To: mechanical design
Subject: kick-off, 3U rack server barebone for ten accelerator cards

Firms that train and run neural networks need many accelerator cards in one rack server. We will sell it without processors, memory, drives or cards. Volume is 1,000 a year. It is a mid-priced product, and buyers compare cost per card.

**What it takes**
- Ten double-width cards: 111.15 mm high, up to 267 mm long, 300 W and 1.2 kg each, at least 40.64 mm apart. They have no outside cables. Power plugs may stand 35 mm above the top edge. Some cards carry a 2 mm support plate, 20 mm to the cooler side of the card's board, ending 298 mm from the bracket.
- Two 165 W processors on a 305 x 267 mm board.
- Six 2.5 inch drives, up to 15 mm thick.
- Our stock 1,600 W supplies, 185 x 73.5 x 40 mm, 200 to 240 V. Full load must continue with one out.

**Rack**
- 19 inch, 3U front: 482.6 mm wide, holes 465.1 mm apart, 450 mm between posts.
- The unit above stays empty, so behind the posts the server may reach 177.8 mm high.
- At most 920 mm deep behind the front posts.
- Our slide rails have four keyholes a side, 76, 166, 484.5 and 630 mm behind the posts and 24.5 mm above the server's underside.
- The front fixings must hold against a 150 N push anywhere on the back.
- At most 30 kg without cards.

**Running and service**
- Room air 10 to 35 °C, cold aisle to hot aisle, warming by 25 K at most.
- Supplies, drives and controls face the cold aisle. Supplies and drives must swap while running, without tools.
- Any fan reached from the hot aisle must swap the same way, with a release force under 20 N. Fans deeper inside may need the server pulled out and opened.
- With everything fitted, a finger must not reach a turning fan.

---

**Ten cards across, and the heat they make**

The cards take 10 x 300 = 3,000 W and the processors 330 W. Nine fans at 40 W would add 360 W. With about 110 W for switch chips, converters and drives, I design for 3,800 W. That leaves only 20 W for drives and memory, so their real draw must be added. Two supplies give 3,200 W, too little, so three must carry the load and a fourth is the spare: 4,800 W with one out.

The brief allows 25 K of warming. I aim for 20 K, which needs 3,800 / (1.2 x 1,005 x 20) = 0.158 m³/s, or 158 l/s. With the supplies' own losses, 4,050 W in all, that flow warms by 21 K.

The rack leaves 450 mm. I make the body 430 mm wide, so each slide rail has 10 mm. Inside the 1.21 mm walls that leaves 427.6 mm. Ten upright cards at 42.7 mm pitch just fit, with about 7 mm of air between neighbours. Lying flat, three stacks of four would also fit the height, since 4 x 40.64 = 162.6 mm. But each stack needs its own riser board, and a lower card can't be lifted out past those above it. Upright cards plug straight into one switch board and lift out singly.

Their top edges stand at 127 mm, so they fit under a 130 mm body but their plugs don't. I use the free unit above. A raised hood, 167 mm high, covers the card bay and leaves 39 mm over the cards. It steps down 376 mm behind the posts, and the front stays 3U.

**Fitting the rest into the depth**

The cards go at the rear, because they need no outside cables. Supplies, drives and the processor board go in front. Placed in line with the supplies, the processor board would lengthen the server by at least one supply, 185 mm, to 1,013 mm. So the four supplies stand on the floor under a deck at 43 mm, and the board rides above them on a tray that slides out to the front. The six drives stack beside them at 18.5 mm pitch.

Three partitions separate the supplies. Their tabs are staked into countersinks in floor and deck, which ties the two sheets together and leaves both faces flush.

Two short copper bars, one for 12 V and one for its return, link the distribution board to the switch board. Cards, fans and switch chips draw 3,406 W, or 284 A. Each bar is 30 x 3.04 mm, so it carries 284 / 91.2 = 3.1 A/mm².

**Two rows of fans**

An 80 mm fan suits a 130 mm body, and five fit across the back at 85 mm pitch. Bought 80 x 38 mm fans move 130 CFM each in free air, 307 l/s for five. That is nearly twice the need, but fins and grilles will take much of it. A rear row alone would be shorter and simpler. I add four fans between the processor board and the cards, so that two rows share the pressure. They lift out upwards once the hood is off.

Each rear fan is a module with a handle, a floating plug and a latch of hard stainless strip, 16 x 0.91 mm. A square shoulder on the strip stands 1.1 mm deep in a slot of the cage floor. The strip bends over 66 mm from its riveted root to the finger. Lifting the shoulder clear takes about 6 N by the cantilever formula, with EI = 193,000 x 1.0 N mm². A notch in the module's face limits the lift. At that stop the force is about 13 N, and the narrow section beside the shoulder sees 13.4 x 38.5 / 1.05 = 490 MPa, which hard 301 strip carries.

**Sheet, plastic and metal at 1,000 a year**

The chassis is galvanised DX51D, 1.21 mm for load-bearing sheets and 0.91 mm for covers, carriers and guides. At 1,000 a year the base, hood, cage and deck suit a turret punch and a brake, and flat sheets with odd outlines suit a laser. That asks for inside bend radii of one thickness, relief slots beside short flanges, and drawn collars where an M3 thread is needed. Some small pieces, used four to ten times per server, earn a progressive die: card retainers, fan guides, drive trays, plug brackets and latches.

The rack ears are 1.9 mm DC01, lasered, bent and powder coated. If one ear takes the whole 150 N, its lever from the wall flange to the rack screw is 15.7 mm. Counting only the lowest 35 mm of the bend, the stress is 150 x 15.7 / 21.1 = 112 MPa. In 1.21 mm sheet it would be about 280 MPa, too much for DC01.

Ear housings, drive faces and latch grips are moulded in PC-ABS V0, with draft. The card guides have one section throughout, so they are extruded and sawn. The processor sinks have fins too thin and tall to extrude, so they are skived.

I buy the fans, supplies, connectors, standoffs, captive screws, rubber mounts and rivets. The rivets are countersunk, so they don't foul the rails or the server below.

**Building it from the floor up**

Studs and standoffs go into the bare base first, then the switch and distribution boards and the copper bars, while the floor is open. The slot frame and the joined fan walls drop in and are riveted to the sides. Partitions, deck and drive cage follow, then the floor rivets, front panel, ears and side cable ducts. The board tray slides in complete. The rear cage is riveted up separately with its fan board and screwed on. Fan modules, cards, supplies and drives come last, then the cover and hood.

**Against the brief**

- Cards: met, ten at 42.7 mm with 39 mm above them. The guides catch the 298 mm support plates by 1.7 mm, less tolerances still to be added up. Cards without a plate are held only by slot and bracket.
- Processors, drives and supplies: all fit, with 16.4 mm for each drive and 40.6 mm for each supply. Full load with one supply out is met, 3,800 W against 4,800 W.
- Front: met, with ears 482.6 x 132 mm and holes 465.1 mm apart. Supplies, drives and controls face the cold aisle.
- Between the posts: met, 447 mm over the duct screw heads.
- Height: met, 167 mm.
- Depth behind the posts: met, 828 mm to the latch grips.
- Rails: met, with studs at the given places.
- 150 N push: met by calculation, 112 MPa in the ear against a least yield of 140 MPa.
- Mass: met on my tally. About 16 kg of sheet, 4 kg of supplies, 1.7 kg of fans and 3 kg of boards, sinks and fittings make 25 kg. To be weighed.
- Air warming: to be tested in 35 °C air. The tray's 575 front holes total 12,400 mm², so 158 l/s through them alone would reach nearly 13 m/s. The card retainers also cover over a third of the worst centre fan opening. These are the first places to look for lost flow, and to open up. Nor may warm air blow back through the holes in the hood's step.
- Swapping: supplies, drives and rear fans come out without tools. Drives can't swap while running until the backplane has sockets. The 6 N fan release is to be tested, as is the drive catch. An open fan bay leaks air until it is refilled.
- Fingers: met, with 4.2 mm holes in the fan grilles.
- Cost: not costed. The figure per card must be worked out before release.

Three points remain. Mains leads hang in the cold aisle, because the supplies face it. The tray handles are for the tray only: one of its screws holds in a 15 mm strip of front panel, which a hard pull on a stuck slide would bend. So the server is drawn out by its ears. The handles need a label saying so, or the strip a flange. And the memory sockets, drive sockets, network ports and data lanes still have to be laid out on the boards.

design.py (build123d, millimetres) builds the pieces and their assembly, and ends with product, the parts list, where each made piece names the folder of its shop programs. Its other words: bodies: what moves as one, the first standing still; joins: how the copies of a body hold; joints: a tree, each at 0 in the pose drawn; after: joints that move first; holds_by: the pair that keeps a setting, or hand, or load; cables: drawn only; order: each copy with the way it comes from, and how far; show: about six seconds of the product at work; comes_out: pulls right out; beside: lies by the product; flexes: a piece that bends as the hinge; limbs: a latch, tab or flap that bends as part of its piece; yearly: how many are made in a year; spec: the ratings, loads, sizes and flows of such a product; tools: tool points with their payload. Part 1 of 2:

FILE: design.py
from math import radians, tan

from build123d import *


# Sheet and fasteners
T, THIN, EAR_T = 1.21, 0.91, 1.9
RELIEF = 2
M3, CLEAR, COLLAR_H = 3, 3.4, 1
RIVET_HOLE, SINK_D, SINK_CONE = 3.1, 5.4, 120
STANDOFF_D, PIN_D, STUD_D = 4.2, 3, 4

# Body: x runs from the rear of the base to the rack ears
LENGTH, HALF, HEIGHT = 711, 215, 130
INSIDE = HALF - T
LIP_X, LIP_Y, LIP_Z, LID_SCREW_Z = 12, 221, 118.6, 122.4
LIP_R = (LIP_Y - INSIDE) / 2
LIP_NOTCH_X = (24, 142, 290)
HOOD_SCREW_X, COVER_SCREW_X = (35, 420), (476, 551)
COVER_X, HOOD_STEP_X, HOOD_TOP = 457, 335, 167
STUD_X, STUD_Z = (81, 226.5, 545, 635), 24.5
DUCT_Z, DUCT_Y, DUCT_SCREW_X = 93, INSIDE + 8 + THIN, -7
DUCT_TAB_X = [84 + 155 * i for i in range(4)]
EAR_LEAD_X = 470
DUCT_HOOK = dict(w=10, l=8, h=2.2)
EAR_SPAN, RACK_HOLES, EAR_H, RACK_Z = 482.6, 465.1, 132, (5.7, 21.6)  # EIA-310, 3U
EAR_SCREW_X, EAR_SCREW_Z, KNOB_HOLE = 703, (25, 71, 112), 8
POD_Y, POD_W, POD_D, POD_WALL, POD_SCREW_Y = 230, 22, 25, 2, 227
PORT_POD, CONTROL_POD = (70, 120), (48, 131)  # lower and upper edges of the ear housings
POD_INSET = 4.2
BUTTON_Z, LAMP_Z, CONTROL_SCREW_Z = (98, 88, 78), (105, 71), (112, 64)
CONTROL_X, CONTROL_BOX = LENGTH + EAR_T + POD_D - 8.6, (60.5, 115.5, -5, 8)

# Fans: 80 x 38, holes 71.5 square
FAN, FAN_D, FAN_HOLES, FAN_BORE, FAN_HUB = 80, 38, 71.5, 77, 38
CORNER = FAN_HOLES / 2

# Rear cage and its five modules
CAGE_X, CAGE_TOP, CAGE_Y, CAGE_STEP, CAGE_LIP = -84, 122.5, 222, 47, 36
BAY_PITCH = 85
BAY_Y = [BAY_PITCH * (2 - i) for i in range(5)]
DIVIDER_Y = [y - BAY_PITCH / 2 for y in BAY_Y[:-1]]
DIVIDER_RIVET_X, DIVIDER_TAB_X = (-77, -26, -9), (-70, -38)
CAGE_SCREW_X, CAGE_SCREW_Z = (-64, -24), 30
CAGE_BOSS = dict(l=33, w=8.5, h=1)
THUMB_Y, THUMB_Z = (-200, 0, 200), 131.5
CARRIER_Y, REAR_FAN_Z, MODULE_L, MODULE_TOP = 41.1, 76.5, 64, 120.8
GRILLE_ROWS, GRILLE_PITCH, GRILLE_AF = (2, 8, 9, 12, 13, 14, 13, 14, 13, 14, 13, 14, 11, 10, 9, 8, 2), 5.5, 4.2
HANDLE_SPAN, HANDLE_OUT, HANDLE_D, HANDLE_R, HANDLE_Z = 32, 23, 5, 7, 27
BRACKET_SCREW_Y, BRACKET_SCREW_Z = 33.5, 29.5
LATCH_W, LATCH_R, LATCH_ROOT, LATCH_RIVET_X, LATCH_LIFT = 16, 3.7, 44, (49, 58), 4.5
LATCH_Z, NOTCH_Z = T + THIN, 6.5
GRIP_X, GRIP_Z, GRIP_L, GRIP_W, GRIP_POCKET = -12, 5.6, 21, 18, 5
STOP = dict(w=10, l=4.5, rise=90)
FAN_BOARD_X, PLUG_Z = -6, 15
FAN_BOARD_Y, FAN_BOARD_BOX = (-195, -64, 64, 195), (-202, 202, -10.5, 10.5)

CARD_PITCH, CARD_X, SHELF_Z = 42.7, 19.5, 121.5
CARD_Y = [208 - CARD_PITCH * i for i in range(10)]
FILLED, EMPTY = CARD_Y[:4] + CARD_Y[6:], CARD_Y[4:6]
CARD_L, CARD_TOP, CARD_MID, CARD_SCREW_X, SLOT_X = 248, 127, -17, 12.5, CARD_X + 89.05  # PCIe CEM: the key lies 59.05 from the bracket
RETAINER_Y, RETAINER_TOP, RETAINER_RIVET_Z = [y - 28 for y in CARD_Y], 117, (21, 110)
CARD_SCREWS, CARD_GUIDE_L, CARD_GUIDE_TOP = [(x, -24.4) for x in (36, 140, 236)], 85, 112
CARD_GUIDE = [(x, s * y) for s in (1, -1) for x, y in [(0, 0.5), (7.2, 0.2), (8, 0.6), (8, 1.6), (0, 1.9), (-1, 2.6), (-5, 2.6), (-5, 1.1), (-1.5, 1.1)][::s]]
FAN_LEAD_Y, FAN_LEAD_Z, BUSH_D = EMPTY[0] + CARD_MID + CARD_PITCH / 2, 11.5, 9.5  # between two brackets' tongues
FAN_LEAD = (FAN_LEAD_Y, FAN_LEAD_Z)

# Centre fan frame
REAR_WALL_X, FRONT_WALL_X, WALL_TOP = 347, 434, 122.5
CENTRE_Y = [105 * (1.5 - i) for i in range(4)]
CENTRE_X, CENTRE_Z, CARRIER_TOP, LEG_Y, LEG_W = 413.5, 78, 47.5, 45.8, 28
GUIDE_Y, GUIDE_TAB_Z = 47, (60, 88)
GUIDE = dict(l=60, gap=LEG_W + 0.6, h=3)
PIN_Y, FRONT_PIN_X, REAR_PIN_X = 26, 440, 340.5
DISH, LAMP_Y = dict(l=12, w=12, h=2.5), 24
PLUG_Y, PLUG_H = LEG_Y - THIN - 4.5, 16

# Switch board and distribution board
SWITCH_Z, POWER_Z, SWITCH_PCB, POWER_PCB, PCB = 10, 4, 3, 3, 1.6
SWITCH_TOP, POWER_TOP = SWITCH_Z + SWITCH_PCB, POWER_Z + POWER_PCB
SWITCH_BOX, POWER_BOX = (30, 432, -213, 213), (450, 524, -150, 205)
SWITCH_HOLES = [(x, y) for x in (40, 165, 280, 384) for y in (187, 59, -69, -197)]
POWER_HOLES = [(x, y) for x in (457, 501) for y in (-143, -30, 100, 196)]
CHIP_X, CHIP_Y, CHIP_H, PUSH_PIN_Y = 372, (105, -112), 3, 25
CARD_HEADERS, FAN_HEADER_X, POWER_HEADERS = [(300, y + CARD_MID) for y in CARD_Y], 46, [(480, y) for y in (-134, -119, -96)]
LINK_X, LINK_Y = 417, (-142, -157, -172, -187)
CONVERTER, MODULE_H = (CHIP_X, -5), 5  # 3.3 V for the slots
PUSH_PINS = [(CHIP_X, y + s * PUSH_PIN_Y) for y in CHIP_Y for s in (-1, 1)]
BUS_X, BUS_Y, BUS_Z, BUS_W, BUS_T = (405, 472), (33, 67), 22, 30, 3.04
LOCK_WASHER_T = 1.2

# Supplies (CRPS 185 x 73.5 x 40), board tray and drives (2.5 inch)
ZONE_Y, SUPPLY_PITCH, SUPPLY_L, SUPPLY_W, SUPPLY_H = 45.5, 75.5, 185, 73.5, 40
SUPPLY_Y = [ZONE_Y + SUPPLY_PITCH * (1.5 - i) for i in range(4)]
PARTITION_Y = [y - SUPPLY_PITCH / 2 for y in SUPPLY_Y[:-1]]
PARTITION_TAB_X, DECK_Z, DECK_Y = (560, 700), 43, 2 * SUPPLY_PITCH + T / 2
STAKED_TAB = [(1.3, 0), (1.3, 0.5), (2.6, T)]  # half of a partition's tab
TRAY_Y, TRAY_SCREW_Y, TRAY_SCREW_Z, TRAY_HANDLE_Y, TONGUE_Y = 156, 161.5, 85, 147, (0, 105)
SERVER_Z, SERVER_PCB, SERVER_BOX = DECK_Z + 6, 2, (441, 708, ZONE_Y - 152.5, ZONE_Y + 152.5)
SERVER_TOP = SERVER_Z + SERVER_PCB
SERVER_HOLES = [(x, ZONE_Y + y) for x in (478, 648, 700) for y in (-145, 0, 145)]
SERVER_EDGE_X, SERVER_POWER_Y, SERVER_LINK_Y = 452, (-92, -76), (-48, -18, 12, 72)
DRIVE_LINK_Y = 132
SERVER_HEADERS = ((468, -66), (473, -86), (464, 172))
PORT_Y = [ZONE_Y + 82 + 21 * i for i in range(3)]
CPU_X, CPU_Y, CPU_H = 562, (ZONE_Y + 75, ZONE_Y - 75), 8
REGULATOR_X, HUB, HUB_H = 490, (672, ZONE_Y - 50), 2.5
SINK_L, SINK_W, SINK_BASE, SINK_EAR, FIN_L, FIN_H, FIN_T, FIN_PITCH, FINS = 108, 76.5, 6, 4, 88, 56, 0.5, 2, 39
SINK_HOLES = [(x, y) for x in (-49.5, 49.5) for y in (-28, 28)]
DRIVE_Y, DRIVE_BAY, DRIVE_CAGE_L, DRIVE_TAB_Y = -162.5, 36.6, 128, 43
DRIVE_Z = [7 + 18.5 * i for i in range(6)]
DRIVE_TAB_Z, DRIVE_FOOT_X = (20, 110), (-40, 40)
DRIVE_X, BACKPLANE_X = LENGTH - T - DRIVE_CAGE_L / 2, LENGTH - T - DRIVE_CAGE_L
BACKPLANE_BOX, BACKPLANE_HOLES = (-48, 48, 6, 118), [(y, z) for y in (-DRIVE_TAB_Y, DRIVE_TAB_Y) for z in DRIVE_TAB_Z]
SHELF = dict(w=14, l=4.5, rise=90)
FACE_RIVETS = [(-11, y) for y in (-22, 18)]

X, Y, Z = Vector(1, 0, 0), Vector(0, 1, 0), Vector(0, 0, 1)
SIDES, CUT = (-1, 1), Mode.SUBTRACT
UP = (Align.CENTER, Align.CENTER, Align.MIN)


def site(x, y, z, normal=Z, along=None):
    """A place on a face, with z pointing out of it."""
    return Location(Plane((x, y, z), along or (Y if normal.X else X), normal))


# Places of forms and fasteners
WALL_RIVETS = {"slot": ((11, 66), (12, 55), (9, 34), (11, DUCT_Z)), "rear": ((340.5, 22), (340.5, DUCT_Z)),
               "front": ((414, 38), (414, 52), (414, DUCT_Z))}
SIDE_RIVETS = {k: [site(x, s * HALF, z, s * Y) for x, z in spots for s in SIDES] for k, spots in WALL_RIVETS.items()}
SLOT_FEET = [(10, y) for y in (-150, 0, 150)]
WALL_FEET = [(FRONT_WALL_X + 8, y) for y in (-105, -10, 105)]
DECK_FEET = [(x, ZONE_Y + s * (DECK_Y + 6)) for x in (545, 690) for s in SIDES]
DRIVE_FEET = [(DRIVE_X + x, DRIVE_Y + s * (DRIVE_BAY - 7)) for x in DRIVE_FOOT_X for s in SIDES]
FLOOR_RIVETS = [site(x, y, 0, -Z) for x, y in SLOT_FEET + WALL_FEET + DECK_FEET + DRIVE_FEET]
PARTITION_TABS = [(x, y) for x in PARTITION_TAB_X for y in PARTITION_Y]
BASE_SINKS = FLOOR_RIVETS + sum(SIDE_RIVETS.values(), []) + [site(x, y, 0, -Z) for x, y in PARTITION_TABS]
DECK_SINKS = [site(x, y - ZONE_Y, DECK_Z) for x, y in PARTITION_TABS]
LIP_SCREWS = [(y, 30) for y in BAY_Y if y]
BASE_COLLARS = [site(T, y, z, X) for y, z in LIP_SCREWS] + [
    site(x, s * (LIP_Y - T), LID_SCREW_Z, -s * Y) for x in HOOD_SCREW_X + COVER_SCREW_X for s in SIDES]
DUCT_HOOKS = [site(x + 4, s * HALF, DUCT_Z + k * 19.5, s * Y, s * k * X) for x in DUCT_TAB_X for s in SIDES for k in SIDES]
CAGE_BOSSES = [site(x, s * INSIDE, 22.5, -s * Y, Z) for x in CAGE_SCREW_X for s in SIDES]
CAGE_SCREWS = [site(x, s * (HALF - CAGE_BOSS["h"]), CAGE_SCREW_Z, s * Y) for x in CAGE_SCREW_X for s in SIDES]
CAGE_STOPS = [site(CAGE_X + MODULE_L + (T + STOP["l"]) / 2, y + 22, T, Z, -Y) for y in BAY_Y]
ROOF_LEG_Y = INSIDE - CAGE_BOSS["h"] - T
ROOF_COLLARS = [site(x, s * ROOF_LEG_Y, CAGE_SCREW_Z, -s * Y) for x in CAGE_SCREW_X for s in SIDES]
ROOF_RIVETS = [site(x, y - 7, CAGE_TOP) for x in DIVIDER_RIVET_X for y in DIVIDER_Y]
LATCH_RIVETS = [site(x, 0, T, -Z) for x in LATCH_RIVET_X]
BRACKET_COLLARS = [site(2 * THIN, s * BRACKET_SCREW_Y, BRACKET_SCREW_Z, X) for s in SIDES]
SHELF_COLLARS = [site(CARD_SCREW_X, y + CARD_MID, SHELF_Z - T, -Z) for y in CARD_Y]
RETAINER_RIVETS = [site(REAR_WALL_X, y, z, X) for y in RETAINER_Y for z in RETAINER_RIVET_Z]
RETAINER_COLLAR = [site(-16, 0, RETAINER_TOP - THIN, -Z)]
DISHES = [site(0, LAMP_Y, CARRIER_TOP - THIN, -Z)]
HOOD_COLLARS = [site(THIN, y, THUMB_Z, X) for y in THUMB_Y]
PANEL_COLLARS = [site(EAR_SCREW_X, s * (INSIDE - T), z, -s * Y) for z in EAR_SCREW_Z for s in SIDES] + [
    site(LENGTH - T, ZONE_Y + s * TRAY_SCREW_Y, TRAY_SCREW_Z, -X) for s in SIDES]
DRIVE_SCREWS = [(DRIVE_Y + s * DRIVE_TAB_Y, z) for s in SIDES for z in DRIVE_TAB_Z]
DRIVE_COLLARS = [site(s * (DRIVE_CAGE_L / 2 - T), DRIVE_TAB_Y, z, -s * X) for s in SIDES for z in DRIVE_TAB_Z]
DRIVE_SHELVES = [site(x, DRIVE_BAY, z + (SHELF["l"] - T) / 2, -Y) for x in (-20, 20) for z in DRIVE_Z[1:]]
TRAY_SINKS = [site(x, y, 0, -Z) for x, y in FACE_RIVETS] + [site(-122.5 + x, s * 30.86, 0, -Z) for x in (14, 90.6) for s in SIDES]


def guide_sites(side):
    return [site(CENTRE_X, 0, 78, -side * Y, Z)]


def pod_screws(side, pod):
    return [site(LENGTH, side * POD_SCREW_Y, z, -X) for z in (pod[0] + POD_INSET, pod[1] - POD_INSET)]


# Features; each works on the piece that is being built
def across(axis, at):
    """The sketch plane square to an axis: its coordinates are (y, z), (x, z) or (x, y)."""
    return Plane.YZ.offset(at) if axis.X else Plane.XZ.offset(-at) if axis.Y else Plane.XY.offset(at)


def block(x0, x1, y0, y1, z0, z1, mode=Mode.ADD):
    with Locations(((x0 + x1) / 2, (y0 + y1) / 2, (z0 + z1) / 2)):
        Box(abs(x1 - x0), abs(y1 - y0), abs(z1 - z0), mode=mode)


def prism(axis, start, end, outline, mode=Mode.ADD):
    with BuildSketch(across(axis, start)) as sketch:
        Polygon(*outline, align=None)
    extrude(sketch.sketch, end - start, dir=axis, mode=mode)


def holes(axis, start, end, d, spots, mode=CUT, taper=0):
    with BuildSketch(across(axis, start)) as sketch:
        with Locations(*spots):
            Circle(d / 2)
    extrude(sketch.sketch, end - start, dir=axis, taper=taper, mode=mode)


def windows(axis, start, end, w, h, spots, r=0, mode=CUT):
    with BuildSketch(across(axis, start)) as sketch:
        with Locations(*spots):
            if r == min(w, h) / 2:
                SlotOverall(max(w, h), 2 * r, rotation=90 * (h > w))
            else:
                RectangleRounded(w, h, r) if r else Rectangle(w, h)
    extrude(sketch.sketch, end - start, dir=axis, mode=mode)


def vents(piece, start, end, af, spots):
    """Hexagonal holes along x: the field is cut out, and put back as one pierced face."""
    cell = Wire.make_polygon([Vector(start, 0, af / 3 ** 0.5).rotate(Axis.X, 60 * i) for i in range(6)])
    (y0, y1), (z0, z1) = ((min(v) - 0.65 * af, max(v) + 0.65 * af) for v in zip(*spots))
    field = Solid.make_box(end - start, y1 - y0, z1 - z0, Plane((start, y0, z0)))
    face = (piece.part & field).faces().sort_by(Axis.X)[0]
    pierced = face.make_holes([Pos(0, y, z) * cell for y, z in spots])
    add(field, mode=CUT)
    extrude(pierced, end - start, dir=X)


def honeycomb(y, z, columns, rows, pitch):
    return [(y + pitch * (i - (columns - 1 - j % 2) / 2), z + pitch * 0.866 * j) for j in range(rows) for i in range(columns - j % 2)]


def rounded(points, radii):
    last = points[0]
    for a, b, c, r in zip(points, points[1:], points[2:], radii):
        u, v = (a - b).normalized(), (c - b).normalized()
        back = r / tan(radians(u.get_angle(v) / 2))
        Line(last, b + u * back)
        last = b + v * back
        TangentArc(b + u * back, last, tangent=-u)
    Line(last, points[-1])


def fold(axis, start, end, path, t=T, r=None):
    """Bent sheet along an axis; the metal lies to the left of the path, and the inside radius is one thickness."""
    points = [Vector(p) for p in path]
    ways = [(b - a).normalized() for a, b in zip(points, points[1:])]
    lefts = [Z.cross(w) for w in ways]
    mitres = [lefts[0]] + [(a + b) / (1 + a.dot(b)) for a, b in zip(lefts, lefts[1:])] + [lefts[-1]]
    other = [p + m * t for p, m in zip(points, mitres)]
    outside = [a.cross(b).Z > 0 for a, b in zip(ways, ways[1:])]
    with BuildSketch(across(axis, start)) as section:
        with BuildLine():
            rounded(points, [(r or t) + t * o for o in outside])
            rounded(other, [(r or t) + t * (not o) for o in outside])
            Line(points[0], other[0])
            Line(points[-1], other[-1])
        make_face()
    extrude(section.sketch, end - start, dir=axis)


def flange(axis, start, end, path, t=T):
    """A fold that starts inside the sheet's edge, between two relief slots."""
    root, corner = Vector(path[0]), Vector(path[1])
    way = (corner - root).normalized()
    tip, left = corner + way * 2 * t, Z.cross(way) * t
    prism(axis, start - RELIEF, end + RELIEF, [root, tip, tip + left, root + left], CUT)
    fold(axis, start, end, path, t)


def both(half):
    """A section from its half on the positive side."""
    return half + [(-u, v) for u, v in reversed(half)]


def handed(side, path, k=1):
    """A path, or for side -1 its mirror image in coordinate k."""
    return path if side > 0 else [(u, -v) if k else (-u, v) for u, v in reversed(path)]


def collars(sites, t=T):
    """Drawn collars, tapped M3: four turns of thread, which strip above the screw's breaking load."""
    with Locations(*sites):
        Cylinder((M3 + t) / 2, COLLAR_H, align=UP)
        Cylinder(M3 / 2, 2 * max(t, COLLAR_H), mode=CUT)


def countersinks(sites, t=T):
    depth = (SINK_D - RIVET_HOLE) / 2 / tan(radians(SINK_CONE / 2))
    with Locations(*sites):
        Cone(RIVET_HOLE / 2, SINK_D / 2, depth, align=(Align.CENTER, Align.CENTER, Align.MAX), mode=CUT)
        Cylinder(RIVET_HOLE / 2, 2 * t, mode=CUT)


def embosses(sites, l, w, h, t=T):
    with BuildPart() as boss:
        with BuildSketch():
            SlotOverall(l + 2 * h, w + 2 * h) if l > w else Circle(w / 2 + h)
        extrude(amount=h, taper=45)
    with Locations(*sites):
        add(boss.part)
        add(Pos(0, 0, -t) * boss.part, mode=CUT)


def lances(sites, w, l, h=0, rise=0, t=T):
    """Tabs cut on three sides, stepped up by h or stood upright."""
    root, k = -l / 2, t / 2 * tan(radians(22.5))
    with BuildPart() as tab:
        if rise:
            block(-w / 2, w / 2, root - t / 2, root + t / 2, -t, l - t / 2)
        else:
            tip = l / 2 - h * (2 ** 0.5 - 1)
            prism(X, -w / 2, w / 2, [(root - t, -t), (root + k, -t), (root + h + k, h - t), (tip, h - t), (tip, h),
                                     (root + h - k, h), (root - k, 0), (root - t, 0)])
    with Locations(*sites):
        block(-w / 2, w / 2, root, l / 2, -t, 0, CUT)
        add(tab.part)


def guides(sites, l, gap, h, t=THIN):
    with Locations(*sites):
        for s in SIDES:
            block(-l / 2, l / 2, s * (gap + t) / 2, s * (gap / 2 + t + h), -t, 0, CUT)
            block(-l / 2, l / 2, s * gap / 2, s * (gap / 2 + t), -t, h)


def turned(profile):
    with BuildPart() as part:
        with BuildSketch(Plane.XZ):
            Polygon(*profile, align=None)
        revolve(axis=Axis.Z)
    return part.part


def cross_recess(top, size, depth):
    for a, b in ((size, size / 4), (size / 4, size)):
        block(-a / 2, a / 2, -b / 2, b / 2, top - depth, top, CUT)


# Chassis
def make_base():
    with BuildPart() as base:
        fold(X, 0, LENGTH, both([(INSIDE, HEIGHT - LIP_R), (INSIDE, T)]))
        flange(Y, -207, 207, [(3.5, T), (T, T), (T, CAGE_LIP)])
        for s in SIDES:
            block(-12, 0, s * INSIDE, s * HALF, DUCT_Z - 9, DUCT_Z + 9)  # carries the end of the duct
            with BuildSketch(Plane.YZ.offset(LIP_X)):
                with Locations((s * (LIP_Y - LIP_R), HEIGHT - LIP_R)):
                    Circle(LIP_R)
                    Circle(LIP_R - T, mode=CUT)
                    Rectangle(2 * LIP_R, LIP_R, align=(Align.CENTER, Align.MAX), mode=CUT)
            extrude(amount=LENGTH - LIP_X)
            block(LIP_X, LENGTH, s * (LIP_Y - T), s * LIP_Y, LIP_Z, HEIGHT - LIP_R)
            windows(Z, 125, HEIGHT, 12, 2 * LIP_R, [(x, s * LIP_Y) for x in LIP_NOTCH_X])
        holes(Y, -HALF, HALF, STUD_D, [(x, STUD_Z) for x in STUD_X])
        holes(Y, -HALF, HALF, CLEAR, [(EAR_SCREW_X, z) for z in EAR_SCREW_Z] + [(365, 37), (496, 22)])
        holes(Y, -HALF, HALF, STANDOFF_D, [(DUCT_SCREW_X, DUCT_Z)])
        holes(Y, -HALF, HALF, BUSH_D, [(EAR_LEAD_X, DUCT_Z)])  # ear cables
        holes(Z, 0, T, STANDOFF_D, SWITCH_HOLES + POWER_HOLES)
        holes(X, 0, T, BUSH_D, [FAN_LEAD])
        countersinks(BASE_SINKS)
        collars(BASE_COLLARS)
        lances(DUCT_HOOKS, **DUCT_HOOK)
    return base.part


def make_duct():
    with BuildPart() as duct:
        fold(X, 0, LENGTH - 1, [(217.4, -14), (DUCT_Y, -14), (DUCT_Y, 14), (217.4, 14)], THIN)
        for x in DUCT_TAB_X:
            for s in SIDES:
                fold(X, x - 8, x + 8, handed(s, [(218, 14), (HALF + THIN, 14), (HALF + THIN, 20)]), THIN)
        block(-12, 0, DUCT_Y - THIN, DUCT_Y, -12, 12)
        holes(Y, HALF, DUCT_Y, CLEAR, [(DUCT_SCREW_X, 0)])
    return duct.part


def make_cover():
    top = HEIGHT + THIN
    with BuildPart() as cover:
        fold(X, COVER_X, LENGTH, both([(LIP_Y + THIN, LIP_Z), (LIP_Y + THIN, top)]), THIN)
        fold(Y, -180, 180, [(COVER_X + 5, top), (COVER_X - 0.5, top), (COVER_X - 5.5, HEIGHT), (COVER_X - 10, HEIGHT)], THIN)
        holes(Y, -CAGE_Y, CAGE_Y, CLEAR, [(x, LID_SCREW_Z) for x in COVER_SCREW_X])
        holes(Z, LID_SCREW_Z, top, 2.5, [(COVER_X + 3, y) for y in (-152, 0, 152)])
    return cover.part

def make_hood():
    side, apron = LIP_Y + THIN, HEIGHT + THIN
    with BuildPart() as hood:
        fold(X, 2.5, HOOD_STEP_X - 2.5, both([(side, LIP_Z), (side, HOOD_TOP)]), THIN)
        fold(Y, -219.5, 219.5, [(HOOD_STEP_X + 5, apron), (HOOD_STEP_X, apron), (HOOD_STEP_X, HOOD_TOP), (0, HOOD_TOP), (0, 127)], THIN)
        fold(X, HOOD_STEP_X + 3, COVER_X - 6.5, both([(side, LIP_Z), (side, apron)]), THIN)
        for s in SIDES:
            block(0, LIP_X, s * LIP_Y, s * side, LIP_Z, HEIGHT, CUT)
        holes(Y, -side, side, CLEAR, [(x, LID_SCREW_Z) for x in HOOD_SCREW_X])
        collars(HOOD_COLLARS, THIN)
        vents(hood, HOOD_STEP_X - THIN, HOOD_STEP_X, 5, [p for y in CENTRE_Y for p in honeycomb(y, 141, 14, 4, 6.2)])
    return hood.part


def make_ear(side, pod):
    edge, face = EAR_SPAN / 2, LENGTH + EAR_T
    with BuildPart() as ear:
        fold(Z, 2, 118, handed(side, [(LENGTH - 21, HALF + EAR_T), (LENGTH, HALF + EAR_T), (LENGTH, 225)][::-1]), EAR_T)
        windows(X, LENGTH, face, edge - 220, EAR_H, [(side * (edge + 220) / 2, EAR_H / 2)], 3, Mode.ADD)
        block(LENGTH - 6, face, side * HALF, side * 223, DUCT_Z - 7, DUCT_Z + 7, CUT)  # cable way into the duct
        windows(X, LENGTH, face, 10, 6.5, [(side * RACK_HOLES / 2, RACK_Z[0])], 3.25)
        holes(X, LENGTH, face, KNOB_HOLE, [(side * RACK_HOLES / 2, RACK_Z[1])])
        holes(Y, -220, 220, CLEAR, [(EAR_SCREW_X, z) for z in EAR_SCREW_Z])
        with Locations(*pod_screws(side, pod)):
            CounterSinkHole(1.6, 2.75, EAR_T, 90)
    return ear.part


def make_left_ear():
    return make_ear(-1, PORT_POD)


def make_right_ear():
    return make_ear(1, CONTROL_POD)


def cable_notch(side, pod):
    """In the rim of an ear housing."""
    return Solid.make_box(8, 4, 3).moved(Pos(DUCT_Z - sum(pod) / 2 - 4, side * (POD_W / 2 - 1) - 2))


def make_pod(side, pod):
    """An ear housing, open at z = 0; x is the height and y runs across."""
    tall, mid, boss_y = pod[1] - pod[0], sum(pod) / 2, side * (POD_Y - POD_SCREW_Y)
    bosses = [(s * (tall / 2 - POD_INSET), boss_y) for s in SIDES]
    with BuildPart() as housing:
        with BuildSketch():
            RectangleRounded(tall, POD_W, 3)
        extrude(amount=POD_D, taper=1)
        fillet(housing.edges().group_by(Axis.Z)[-1], 1)
        with BuildSketch():
            RectangleRounded(tall - 2 * POD_WALL, POD_W - 2 * POD_WALL, 1)
        extrude(amount=POD_D - POD_WALL, taper=1, mode=CUT)
        holes(Z, 0, POD_D - 1, 5.9, bosses, Mode.ADD, -0.6)
        holes(Z, 0, POD_D - POD_WALL, 2.5, bosses, taper=0.6)
        add(cable_notch(side, pod), mode=CUT)
        if side < 0:  # monitor socket
            windows(Z, POD_D - POD_WALL, POD_D, 19, 10.4, [(0, 0)], 2)
            holes(Z, POD_D - POD_WALL, POD_D, 3.2, [(s * 12.5, 0) for s in SIDES])
        else:
            posts, seat = [(z - mid, -3) for z in CONTROL_SCREW_Z], CONTROL_X + PCB - LENGTH - EAR_T
            with BuildSketch(Plane.XY.offset(seat)):
                with Locations(*posts):
                    Circle(2.3)
            extrude(amount=POD_D - 1 - seat, taper=-1)
            holes(Z, seat, POD_D - 1.2, 1.9, posts, taper=0.6)
            holes(Z, POD_D - POD_WALL, POD_D, 4.2, [(z - mid, -3) for z in BUTTON_Z])
            holes(Z, POD_D - POD_WALL, POD_D, 2.5, [(z - mid, -3) for z in LAMP_Z])
    return housing.part


def make_port_housing():
    return make_pod(-1, PORT_POD)


def make_control_housing():
    return make_pod(1, CONTROL_POD)


def make_slot_frame():
    """Rear wall of the card bay, for PCIe brackets."""
    with BuildPart() as frame:
        fold(Y, -211, 211, [(4, T), (CARD_X, T), (CARD_X, SHELF_Z), (4, SHELF_Z)])
        for s in SIDES:
            fold(Z, 27, 101, handed(s, [(CARD_X, 209), (CARD_X, INSIDE), (3, INSIDE)]))
        windows(X, CARD_X - T, CARD_X, 30, 92, [(y + CARD_MID, 67) for y in CARD_Y])
        holes(X, CARD_X - T, CARD_X, BUSH_D, [FAN_LEAD])
        holes(Y, -HALF, HALF, RIVET_HOLE, WALL_RIVETS["slot"])
        holes(Z, T, 2 * T, RIVET_HOLE, SLOT_FEET)
        collars(SHELF_COLLARS)
    return frame.part


def make_blank(t=THIN):
    """Double-width PCIe bracket, 120 long."""
    with BuildPart() as blank:
        fold(Y, -19.3, 19.3, [(t, -104), (t, t), (-11.5, t)], t)
        windows(X, 0, t, 10, 16, [(s * 10.16, -111) for s in SIDES], mode=Mode.ADD)
        holes(Z, 0, t, 4.4, [(CARD_SCREW_X - CARD_X, 0)])
    return blank.part


# Centre fan frame
def guide_slots(start, end):
    windows(X, start, end, 1.3, 10.3, [(y + s * (GUIDE_Y + THIN / 2), z) for y in CENTRE_Y for s in SIDES for z in GUIDE_TAB_Z])


def make_rear_fan_wall():
    x = REAR_WALL_X
    with BuildPart() as wall:
        fold(Y, -211, 211, [(x, 15), (x, WALL_TOP), (x - 12, WALL_TOP)])
        for s in SIDES:
            fold(Z, 15, 101, handed(s, [(x, 209), (x, INSIDE), (x - 13, INSIDE)]))
        holes(X, x - T, x, FAN_BORE, [(y, 66) for y in CENTRE_Y])
        guide_slots(x - T, x)
        holes(Z, WALL_TOP - T, WALL_TOP, PIN_D, [(REAR_PIN_X, y + s * PIN_Y) for y in CENTRE_Y for s in SIDES])
        holes(Y, -HALF, HALF, RIVET_HOLE, WALL_RIVETS["rear"])
        countersinks(RETAINER_RIVETS)
    return wall.part


def make_front_fan_wall():
    x = FRONT_WALL_X
    with BuildPart() as wall:
        fold(Y, -211, 211, [(x + 12, WALL_TOP), (x, WALL_TOP), (x, 4)])
        for _, y in WALL_FEET:  # carry the floor under the cards
            fold(Y, y - 10, y + 10, [(x, 10), (x, T), (x + 14, T)])
        holes(Z, T, 2 * T, RIVET_HOLE, WALL_FEET)
        for s in SIDES:
            fold(Z, 30, 101, handed(s, [(x + T, 209), (x + T, INSIDE), (x - 27, INSIDE)]))
        holes(X, x, x + T, FAN_BORE, [(y, CENTRE_Z) for y in CENTRE_Y])
        guide_slots(x, x + T)
        windows(X, x, x + T, 72, 30, [(sum(BUS_Y) / 2, 15), (-165, 15)])  # busbars and cables
        windows(X, x, x + T, 7.6, 2.4, [(y, DECK_Z + T / 2) for y in TONGUE_Y])
        holes(Z, WALL_TOP - T, WALL_TOP, PIN_D, [(FRONT_PIN_X, y + s * PIN_Y) for y in CENTRE_Y for s in SIDES])
        holes(Y, -HALF, HALF, RIVET_HOLE, WALL_RIVETS["front"])
    return wall.part


def make_fan_guide(side):
    with BuildPart() as guide:
        with BuildSketch(Plane.XZ) as outline:
            Polygon((REAR_WALL_X, 40), (FRONT_WALL_X, 40), (FRONT_WALL_X, 120), (388, 120), (388, 104), (REAR_WALL_X, 104), align=None)
            fillet(outline.vertices().filter_by_position(Axis.X, 387, 389), 6)
            with Locations(*[(x, z) for x in (REAR_WALL_X, FRONT_WALL_X) for z in GUIDE_TAB_Z]):
                Rectangle(2 * T, 10)
        extrude(amount=THIN, dir=side * Y)
        guides(guide_sites(side), **GUIDE)
    return guide.part


def make_left_fan_guide():
    return make_fan_guide(-1)


def make_right_fan_guide():
    return make_fan_guide(1)


def make_retainer():
    with BuildPart() as retainer:
        fold(Z, 15, 114, [(0, -5.5), (0, 8.5), (-25, 8.5)], THIN)
        fold(X, -25, -3, [(8.5, 110), (8.5, RETAINER_TOP), (-5.5, RETAINER_TOP)], THIN)
        holes(X, -THIN, 0, RIVET_HOLE, [(0, z) for z in RETAINER_RIVET_Z])
        collars(RETAINER_COLLAR, THIN)
    return retainer.part


def make_card_guide():
    """An H profile: one pair of jaws clips over the retainer's edge, the other takes a long card's extender."""
    with BuildPart() as guide:
        prism(Z, 0, CARD_GUIDE_L, CARD_GUIDE)
    return guide.part


def make_centre_carrier():
    top, end = CARRIER_TOP, FAN_D / 2 + THIN
    with BuildPart() as carrier:
        block(-18, 18, -43, 43, top - THIN, top)
        fold(X, -LEG_W / 2, LEG_W / 2, [(LEG_Y, -55), (LEG_Y, top), (-LEG_Y, top), (-LEG_Y, 0)], THIN)
        for s in SIDES:
            fold(Y, s * CORNER - 5.5, s * CORNER + 5.5, [(-15, top), (-end, top), (-end, CORNER)], THIN)
            fold(Y, s * 39 - 4, s * 39 + 4, [(end, CORNER), (end, top), (15, top)], THIN)
            block(15, FRONT_PIN_X - CENTRE_X + 6, s * PIN_Y - 6, s * PIN_Y + 6, top - THIN, top)
            block(-8, 8, s * 42.5, s * LEG_Y, top - 10, top, CUT)  # finger grip
        holes(X, -end, THIN - end, 11, [(s * CORNER, CORNER) for s in SIDES], Mode.ADD)
        holes(X, -end, THIN - end, 5.2, [(s * CORNER, CORNER) for s in SIDES])
        holes(Z, top - THIN, top, 7, [(FRONT_PIN_X - CENTRE_X, s * PIN_Y) for s in SIDES])
        prism(Z, top - THIN, top, [(-9, 0), (-2, -3.5), (-2, -1.5), (9, -1.5), (9, 1.5), (-2, 1.5), (-2, 3.5)], CUT)  # way of the air
        windows(Y, LEG_Y - THIN, LEG_Y, 8, 5, [(0, SWITCH_TOP + PLUG_H - CENTRE_Z)])
        embosses(DISHES, t=THIN, **DISH)
        holes(Z, 40, top, 6, [(0, LAMP_Y)])
    return carrier.part


# Rear cage
def make_cage_floor():
    with BuildPart() as floor:
        fold(X, CAGE_X, 0, both([(INSIDE, CAGE_STEP - 0.5), (INSIDE, T)]))
        block(-3.5, 0, -209, 209, 0, T, CUT)
        fold(Y, -207, 207, [(-T, CAGE_LIP), (-T, T), (-3.5, T)])
        windows(Y, -HALF, -INSIDE, 22, 24, [(0, 18)])
        windows(Y, INSIDE, HALF, 22, 24, [(0, 18)])
        windows(Z, 0, T, 9, 8, [(CAGE_X + 11.5, y) for y in BAY_Y])  # latch seats
        windows(Z, 0, T, 10.3, 1.3, [(x, y) for x in DIVIDER_TAB_X for y in DIVIDER_Y])
        holes(X, -T, 0, CLEAR, LIP_SCREWS)
        holes(X, -T, 0, STANDOFF_D, [(y, PLUG_Z) for y in FAN_BOARD_Y])
        holes(X, -T, 0, BUSH_D + 3.4, [FAN_LEAD])  # clears the bush in the base
        embosses(CAGE_BOSSES, **CAGE_BOSS)
        holes(Y, -HALF, HALF, CLEAR, [(x, CAGE_SCREW_Z) for x in CAGE_SCREW_X])
        lances(CAGE_STOPS, **STOP)
    return floor.part


def make_cage_roof():
    leg = ROOF_LEG_Y + T
    with BuildPart() as roof:
        fold(X, CAGE_X, 0, both([(leg, 23), (leg, CAGE_STEP), (CAGE_Y, CAGE_STEP), (CAGE_Y, CAGE_TOP)]))
        flange(Y, -216, 216, [(-3.5, CAGE_TOP - T), (0, CAGE_TOP - T), (0, THUMB_Z)])
        windows(X, -T, 0, 432, 15, [(0, THUMB_Z)], 4, Mode.ADD)
        for s in SIDES:
            block(CAGE_X, CAGE_X + 3.5, s * (CAGE_Y - 3), s * CAGE_Y, 50, CAGE_TOP, CUT)
            fold(Z, 52, 117.5, handed(s, [(CAGE_X + 3.5, CAGE_Y), (CAGE_X, CAGE_Y), (CAGE_X, 212)]))
            block(-13, 0, s * 219, s * CAGE_Y, DUCT_Z - 14, DUCT_Z + 15, CUT)
            block(-13, 0, s * 210, s * 217, 23, CAGE_STEP + T, CUT)
        holes(X, -T, 0, 5.6, [(y, THUMB_Z) for y in THUMB_Y])
        countersinks(ROOF_RIVETS)
        collars(ROOF_COLLARS)
    return roof.part


def make_divider():
    top = CAGE_TOP - T
    with BuildPart() as divider:
        fold(X, CAGE_X + 1.5, -3, [(THIN / 2, 110), (THIN / 2, top), (-13, top)], THIN)
        prism(Y, -THIN / 2, THIN / 2, [(CAGE_X, T), (-24, T), (-24, 38), (-3, 38), (-3, 118), (CAGE_X, 118)])
        windows(Y, -THIN / 2, THIN / 2, 10, 2, [(x, 1.1) for x in DIVIDER_TAB_X], mode=Mode.ADD)
        holes(Z, top - THIN, top, RIVET_HOLE, [(x, -7) for x in DIVIDER_RIVET_X])
    return divider.part


def make_rear_carrier():
    grille = [((i - (n - 1) / 2) * GRILLE_PITCH * (2 if n == 2 else 1), REAR_FAN_Z + (8 - j) * GRILLE_PITCH * 0.866)
              for j, n in enumerate(GRILLE_ROWS) for i in range(n)]
    with BuildPart() as carrier:
        fold(Z, 4, 120, [(42, CARRIER_Y), (0, CARRIER_Y), (0, -CARRIER_Y), (42, -CARRIER_Y)], THIN)
        fold(Y, -38.5, 38.5, [(0, 10), (0, T), (MODULE_L, T)], THIN)
        flange(Y, -26, 26, [(THIN, 118.5), (THIN, MODULE_TOP - THIN), (9, MODULE_TOP - THIN)], THIN)  # keeps the hook down in its seat
        windows(Y, -CARRIER_Y, CARRIER_Y, 40, 11, [(28, CAGE_SCREW_Z)])  # passes the cage's screws
        block(0, 18, -LATCH_W / 2 - 0.75, LATCH_W / 2 + 0.75, 0, NOTCH_Z, CUT)
        for s in SIDES:  # keyholes of the rubber mounts
            windows(X, 0, THIN, 4.2, 16, [(s * CORNER, REAR_FAN_Z + CORNER + 5.9), (s * CORNER, REAR_FAN_Z - CORNER + 5.9)], 2.1)
            holes(X, 0, THIN, 8, [(s * CORNER, 50)])
            block(0, 5, s * CORNER, s * CARRIER_Y, 47.5, 52.5, CUT)
        windows(X, 0, THIN, 3.5, 1.2, [(0, REAR_FAN_Z + s * 40.8) for s in SIDES])
        holes(X, 0, THIN, CLEAR, [(s * y, z) for s in SIDES for y, z in ((HANDLE_SPAN / 2, HANDLE_Z), (BRACKET_SCREW_Y, BRACKET_SCREW_Z))])
        countersinks(LATCH_RIVETS, THIN)
        vents(carrier, 0, THIN, GRILLE_AF, grille)
    return carrier.part


def make_plug_bracket():
    """Holds a rear module's plug."""
    seat, plug_x = PLUG_Z + 4.5, FAN_BOARD_X - PCB - PLUG_H - CAGE_X
    with BuildPart() as bracket:
        fold(Y, -11, 11, [(THIN, 25), (THIN, seat), (plug_x + 6, seat)], THIN)
        block(THIN, 2 * THIN, -38.5, 38.5, 22.5, 34.5)
        holes(X, THIN, 2 * THIN, CLEAR, [(s * HANDLE_SPAN / 2, HANDLE_Z) for s in SIDES])
        windows(Z, seat, seat + THIN, 5, 8, [(plug_x, 0)])
        collars(BRACKET_COLLARS, THIN)
    return bracket.part


def make_handle():
    y = HANDLE_SPAN / 2
    with BuildPart() as handle:
        with BuildLine():
            FilletPolyline((0, -y), (-HANDLE_OUT, -y), (-HANDLE_OUT, y), (0, y), radius=HANDLE_R)
        with BuildSketch(Plane.YZ):
            with Locations((-y, 0)):
                Circle(HANDLE_D / 2)
        sweep()
        holes(X, -7, 0, M3, [(-y, 0), (y, 0)])
        holes(X, -9, 0, 2.5, [(-y, 0), (y, 0)])
    return handle.part


def make_latch():
    rise = GRIP_Z - LATCH_Z
    with BuildPart() as latch:
        fold(Y, -LATCH_W / 2, LATCH_W / 2, [(GRIP_X - 14, GRIP_Z), (-2 - rise / tan(radians(25)), GRIP_Z), (-2, LATCH_Z), (MODULE_L, LATCH_Z)], THIN, LATCH_R)
        windows(Z, 0, 9, 16, 6, [(GRIP_X - 8, s * 9) for s in SIDES])
        block(5.5, 16, -4.2, 4.2, 0, 9, CUT)
        fold(Y, -2.7, 2.7, [(8, LATCH_Z - 2), (8 + 2 / tan(radians(20)), LATCH_Z), (17, LATCH_Z)], THIN, LATCH_R)  # hook
        holes(Z, 0, 9, RIVET_HOLE, [(x, 0) for x in (GRIP_X - 9, *LATCH_RIVET_X)])  # the first keys the grip
    return latch.part


def make_grip():
    with BuildPart() as grip:
        with BuildSketch(Plane((-GRIP_L / 2, 0, THIN / 2))):
            RectangleRounded(GRIP_L, GRIP_W, 1)
        extrude(amount=4, both=True, taper=2)
        with BuildSketch(Plane.XZ) as side:
            Polygon((0, -1.3), (0, 2.2), (-GRIP_L, 2.5), (-GRIP_L, -3), (-18, -2.9), (-12, -1.4), align=None)
            fillet(side.vertices().filter_by_position(Axis.X, -19, -11), 8)
        extrude(amount=GRIP_W, both=True, mode=Mode.INTERSECT)
        with BuildSketch(Plane((-GRIP_L, 0, -0.1), Y, X)):
            Rectangle(14, 2.6)
        extrude(amount=GRIP_POCKET, taper=2, mode=CUT)
        add(Pos(-GRIP_X, 0, -GRIP_Z) * make_latch(), mode=CUT)  # moulded over the latch's tongue
    return grip.part


# Front section
def make_front_panel():
    with BuildPart() as panel:
        fold(Y, -211, 211, [(LENGTH, 1.5), (LENGTH, HEIGHT), (LENGTH - 14, HEIGHT)])
        for s in SIDES:
            fold(Z, 17, 119, handed(s, [(LENGTH, 209), (LENGTH, INSIDE), (LENGTH - 15, INSIDE)]))
        block(LENGTH - T, LENGTH, ZONE_Y - DECK_Y - 0.3, ZONE_Y + DECK_Y + 0.3, 0, DECK_Z, CUT)
        block(LENGTH - T, LENGTH, ZONE_Y - TRAY_Y - 0.5, ZONE_Y + TRAY_Y + 0.5, DECK_Z - 0.3, 123, CUT)
        block(LENGTH - T, LENGTH, DRIVE_Y - DRIVE_BAY, DRIVE_Y + DRIVE_BAY, DRIVE_Z[0] - 0.3, DRIVE_Z[-1] + 17.5, CUT)
        holes(X, LENGTH - T, LENGTH, CLEAR, DRIVE_SCREWS)
        collars(PANEL_COLLARS)
    return panel.part


def supply_latch_seats(start, end):
    windows(Y, start, end, 9.4, 12, [(LENGTH - 11.9, T + SUPPLY_H / 2)])

def make_deck():
    with BuildPart() as deck:
        fold(X, LENGTH - SUPPLY_L, LENGTH - 2, both([(DECK_Y + 12, 2 * T), (DECK_Y, 2 * T), (DECK_Y, DECK_Z)]))
        holes(Z, T, 2 * T, RIVET_HOLE, [(x, y - ZONE_Y) for x, y in DECK_FEET])
        countersinks(DECK_SINKS)
        supply_latch_seats(0, DECK_Y)
    return deck.part


def make_partition(tab=STAKED_TAB):
    """Ties the floor to the deck: its tabs are staked flush into their countersinks."""
    with BuildPart() as partition:
        block(LENGTH - SUPPLY_L + 2, LENGTH - 2, -T / 2, T / 2, T, DECK_Z - T)
        for x in PARTITION_TAB_X:
            for s, z in zip(SIDES, (T, DECK_Z - T)):
                prism(Y, -T / 2, T / 2, [(x + s * u, z + s * v) for u, v in both(tab)])
        supply_latch_seats(-T, T)
    return partition.part


def make_board_tray():
    face = LENGTH + T
    with BuildPart() as tray:
        fold(X, 438, LENGTH - 3, both([(TRAY_Y - T, DECK_Z + 14), (TRAY_Y - T, DECK_Z + T)]))
        fold(Y, -153, 153, [(LENGTH - 5, DECK_Z), (face, DECK_Z), (face, 60)])
        block(LENGTH, face, -TRAY_Y - 2, TRAY_Y + 2, DECK_Z + 4, 126)
        windows(X, LENGTH, face, 2 * TRAY_SCREW_Y + 10, 18, [(0, TRAY_SCREW_Z)], mode=Mode.ADD)
        for y in TONGUE_Y:  # carry its inner end in the front fan wall
            prism(Z, DECK_Z, DECK_Z + T, [(FRONT_WALL_X + u, y - ZONE_Y + v) for v, u in both([(3, 6), (3, -2), (1.5, -6)])])
        holes(X, LENGTH, face, CLEAR, [(s * TRAY_SCREW_Y, TRAY_SCREW_Z) for s in SIDES] +
              [(s * TRAY_HANDLE_Y, TRAY_SCREW_Z + k * HANDLE_SPAN / 2) for s in SIDES for k in SIDES])
        windows(X, LENGTH, face, 17, 14.5, [(y - ZONE_Y, SERVER_TOP + 7) for y in PORT_Y])
        holes(Z, DECK_Z, DECK_Z + T, STANDOFF_D, [(x, y - ZONE_Y) for x, y in SERVER_HOLES])
        vents(tray, LENGTH, face, 5, honeycomb(0, 73, 45, 10, 6.2) + honeycomb(-37.2, 51.5, 33, 4, 6.2))
    return tray.part


def make_drive_wall():
    end, y = DRIVE_CAGE_L / 2, DRIVE_BAY
    with BuildPart() as wall:
        block(7 - end, end - 7, y, y + T, 12, DRIVE_Z[-1] + 18)
        fold(X, 7 - end, end - 7, [(y - 15, DRIVE_Z[0]), (y - 15, T), (y + T, T), (y + T, 20)])  # the lowest tray rides on this foot
        for z in DRIVE_TAB_Z:
            fold(Z, z - 5, z + 5, [(-end, y + 11.5), (-end, y), (end, y), (end, y + 11.5)])
        holes(Z, T, 2 * T, RIVET_HOLE, [(x, y - 7) for x in DRIVE_FOOT_X])
        lances(DRIVE_SHELVES, **SHELF)
        collars(DRIVE_COLLARS)
    return wall.part


def make_drive_tray():
    """For a 2.5 inch drive: M3 at 14 and 90.6, 61.72 across."""
    with BuildPart() as tray:
        fold(X, -122, -25, both([(DRIVE_BAY - 0.3 - THIN, 16.8), (DRIVE_BAY - 0.3 - THIN, THIN)]), THIN)
        block(-25, -2, -33, 30, 0, THIN)
        countersinks(TRAY_SINKS, THIN)
    return tray.part


def make_drive_face():
    arm, floor, tall = DRIVE_BAY - 0.4, 1.5, 15.8
    with BuildPart() as face:
        with BuildSketch():
            Polygon((-22, -arm), (0, -arm), (0, -38), (12, -38), (12, 29), (10.4, 29), (10.4, -36.4), (1.6, -36.4), (1.6, 1.6 - arm),
                    (-20.4, 1.6 - arm), (-20.4, -28), (-22, -28), align=None)
            Polygon((-22, 24), (-20, 24), (-20, arm - 2.3), (15, arm - 2.3), (15, arm), (-22, arm), align=None)
        extrude(amount=tall, taper=0.6)
        prism(Z, 0, floor, [(-21.5, 0.5 - arm), (1, 0.5 - arm), (1, -37), (11, -37), (11, 28.5), (-21.5, 28.5)])
        prism(Z, 0, 3, [(-8, arm - 1), (-1.7, arm - 1), (-1.7, arm + 1.7), (-2.7, arm + 1.7), (-8, arm - 0.1)])  # barb
        for i in range(9):
            prism(X, 10, 12, [(-32.7 + 6.5 * i, 3), (-28.3 + 6.5 * i, 3), (-28.1 + 6.5 * i, tall), (-32.9 + 6.5 * i, tall)], CUT)
        holes(Z, 0, floor, RIVET_HOLE, FACE_RIVETS)
    return face.part


def make_busbar():
    with BuildPart() as bar:
        block(BUS_X[0] - 10, BUS_X[1] + 10, -BUS_W / 2, BUS_W / 2, 0, BUS_T)
        holes(Z, 0, BUS_T, 5.5, [(x, 0) for x in BUS_X])
    return bar.part


def make_processor_sink():
    """Sits on paste, as the other sinks do on paste or adhesive; no layer is drawn."""
    with BuildPart() as sink:
        block(-SINK_L / 2, SINK_L / 2, -SINK_W / 2, SINK_W / 2, 0, SINK_EAR)
        block(-FIN_L / 2, FIN_L / 2, -SINK_W / 2, SINK_W / 2, 0, SINK_BASE)
        with BuildSketch(Plane.XY.offset(SINK_BASE)):
            with GridLocations(0, FIN_PITCH, 1, FINS):
                Rectangle(FIN_L, FIN_T)
        extrude(amount=FIN_H)
        holes(Z, 0, SINK_EAR, CLEAR, SINK_HOLES)
    return sink.part


def make_extruded_sink(length, width, fins, height):
    with BuildPart() as sink:
        block(-length / 2, length / 2, -width / 2, width / 2, 0, 3)
        with BuildSketch(Plane.XY.offset(3)):
            with GridLocations(0, 4, 1, fins):
                Rectangle(length, 1.2)
        extrude(amount=height - 3)
    return sink.part


def make_switch_sink():
    with BuildPart() as sink:
        add(make_extruded_sink(36, 60, 11, 22))
        holes(Z, 0, 3, 3.2, [(0, s * PUSH_PIN_Y) for s in SIDES])
    return sink.part


def make_small_sink():
    return make_extruded_sink(25, 25.2, 7, 20)


def make_board(box, thickness, screws, d=3.2):
    with BuildPart() as board:
        block(*box, 0, thickness)
        holes(Z, 0, thickness, d, screws)
    return board.part


def make_switch_board():
    """This and the other boards carry power and management copper; data lanes are left out."""
    return make_board(SWITCH_BOX, SWITCH_PCB, SWITCH_HOLES + PUSH_PINS)


def make_power_board():
    return make_board(POWER_BOX, POWER_PCB, POWER_HOLES)


def make_server_board():
    return make_board(SERVER_BOX, SERVER_PCB, SERVER_HOLES)


def make_fan_board():
    return make_board(FAN_BOARD_BOX, PCB, [(y, 0) for y in FAN_BOARD_Y])


def make_backplane():
    return make_board(BACKPLANE_BOX, PCB, BACKPLANE_HOLES)


def make_control_board():
    return make_board(CONTROL_BOX, PCB, [(z, 0) for z in CONTROL_SCREW_Z], 2.4)


# Bought parts
def make_rivet(grip):
    sink = (SINK_D - RIVET_HOLE) / 2 / tan(radians(SINK_CONE / 2))
    return turned([(0, -0.5), (0.9, -0.5), (0.9, 0), (SINK_D / 2, 0), (1.5, -sink - 0.03), (1.5, -grip), (2.2, -grip),
                   (2.2, -grip - 1.2), (1.5, -grip - 2.6), (0, -grip - 2.6)])


def make_screw(d, length, head_d, head_h, sunk=False):
    """Pan, wafer or countersunk head with a cross recess."""
    head = [(d / 2, (d - head_d) / 2), (head_d / 2, 0)] if sunk else [
        (d / 2, 0), (head_d / 2, 0), (head_d / 2, head_h * 0.45), (head_d * 0.3, head_h)]
    with BuildPart() as screw:
        add(turned([(0, -length), (d * 0.4, -length), (d / 2, d * 0.1 - length), *head, (0, head_h)]))
        cross_recess(head_h, d * 0.9, d * 0.45)
    return screw.part


def make_knob_screw(shank_d, shank_l, knob_d):
    """A knurled screw; a captive one is drawn as one solid, with its thread drawn back into its sleeve."""
    with BuildPart() as screw:
        add(turned([(0, -shank_l), (shank_d / 2, -shank_l), (shank_d / 2, 0), (knob_d * 0.37, 0), (knob_d * 0.37, 7), (knob_d / 2, 7),
                    (knob_d / 2, 14.4), (knob_d / 2 - 0.6, 15), (0, 15)]))
        with BuildSketch(Plane.XY.offset(9)):
            with PolarLocations(knob_d / 2, 20):
                RegularPolygon(0.4, 4)
        extrude(amount=6, mode=CUT)
        cross_recess(15, 5, 2)
    return screw.part


def make_standoff(length):
    return turned([(M3 / 2, 0), (STANDOFF_D / 2, 0), (STANDOFF_D / 2, length), (M3 / 2, length)])


def make_lock_washer():
    return turned([(2.55, 0), (4.6, 0), (4.6, LOCK_WASHER_T), (2.55, LOCK_WASHER_T)])


def make_jack_screw():
    with BuildPart() as screw:
        with BuildSketch():
            RegularPolygon(4.75 / 2, 6, major_radius=False)
        extrude(amount=4)
        holes(Z, -6, 0, M3, [(0, 0)], Mode.ADD)
        holes(Z, 0.5, 4, 2.84, [(0, 0)])  # 4-40, for the plug's screws
    return screw.part


def make_stud():
    return turned([(0, -T - 0.4), (2.5, -T - 0.4), (2.5, -T), (STUD_D / 2, -T), (STUD_D / 2, 0), (2.6, 0), (2.6, 2.6), (3.6, 2.6), (3.6, 4), (3.2, 4.4), (0, 4.4)])


def make_pin():
    return turned([(0, -T - 0.4), (2, -T - 0.4), (2, -T), (PIN_D / 2, -T), (PIN_D / 2, 0), (1.9, 0), (1.9, 0.4), (PIN_D / 2, 0.4),
                   (PIN_D / 2, 5), (0.8, 6), (0, 6)])


def make_grommet():
    seat = CENTRE_Z + CARRIER_TOP - WALL_TOP
    with BuildPart() as grommet:
        add(turned([(2.2, 0), (5, 0), (5, seat - THIN), (3.5, seat - THIN), (3.5, seat), (4.4, seat), (4.4, 5), (1.55, 5), (1.55, 1)]))
        with PolarLocations(4, 8):
            with Locations((0, 0, seat)):
                Cylinder(1.4, 3, align=UP)
    return grommet.part


def make_bush():
    r = BUSH_D / 2
    return turned([(3.2, -1.2), (r + 1.2, -1.2), (r + 1.2, 0), (r, 0), (r, T), (r + 1.2, T), (r + 1.2, T + 1.2), (3.2, T + 1.2)])


def make_mount():
    return turned([(0, -1.8), (3, -1.6), (4.1, -0.8), (4.1, 0), (2.05, 0), (2.05, THIN), (3.4, THIN), (3.4, 2), (2.15, 2), (2.15, 6),
                   (3, 6), (1.2, 11), (0, 11)])


def make_fan_frame():
    """Air leaves at z = 0."""
    with BuildPart() as frame:
        with BuildSketch(Plane.XY, Plane.XY.offset(FAN_D - 4)):
            RectangleRounded(FAN, FAN, 3.5)
        extrude(amount=4)
        Cylinder(FAN / 2 - 0.2, FAN_D, align=UP)
        holes(Z, 0, FAN_D, FAN_BORE - 0.6, [(0, 0)])
        Cylinder(FAN_HUB / 2, 6, align=UP)
        with PolarLocations(28.5, 4, 45):
            Box(21, 3, 6, align=UP)
        holes(Z, 0, FAN_D, 4.3, [(i * CORNER, j * CORNER) for i in SIDES for j in SIDES])
    return frame.part


def make_fan_rotor():
    with BuildPart() as blade:
        for r, lean in ((FAN_HUB / 2 - 3, 62), (FAN_BORE / 2, 42)):
            with BuildSketch(Plane((r, 0, 22), Y.rotate(Axis.X, lean), X)):
                Rectangle(30 if lean > 50 else 38, 1.4)
        loft()
        Cylinder(FAN_BORE / 2 - 1.3, FAN_D, align=UP, mode=Mode.INTERSECT)
    with BuildPart() as rotor:
        holes(Z, 6.4, FAN_D - 0.5, FAN_HUB, [(0, 0)], Mode.ADD)
        with PolarLocations(0, 5):
            add(blade.part)
    return rotor.part


def make_plug():
    """Mates along -z; the barbed boss at +y snaps into a window."""
    with BuildPart() as plug:
        block(-8, 8, -4.5, 4.5, -6, 6)
        block(-5.5, 5.5, -2.4, 2.4, -13, -6)
        chamfer(plug.edges().group_by(Axis.Z)[0], 1)
        prism(Z, -2.4, 2.4, both([(3.9, 4.5), (3.9, 5.45), (4.35, 5.45), (3.6, 6.3)]))
    return plug.part


def make_socket():
    with BuildPart() as socket:
        block(-8, 8, -4.5, 4.5, 0, PLUG_H - 6.6)  # the module meets its stop first
        block(-5.7, 5.7, -2.6, 2.6, 2, PLUG_H, CUT)
        chamfer(socket.faces().sort_by(Axis.Z)[-1].inner_wires()[0].edges(), 1.2)
    return socket.part


def make_lamp():
    return turned([(0, -3.5), (3.8, -3.5), (3.8, 0), (2.95, 0), (2.95, 1), (3.35, 1), (2.9, 1.9), (2.2, 2.8), (0, 3.4)])
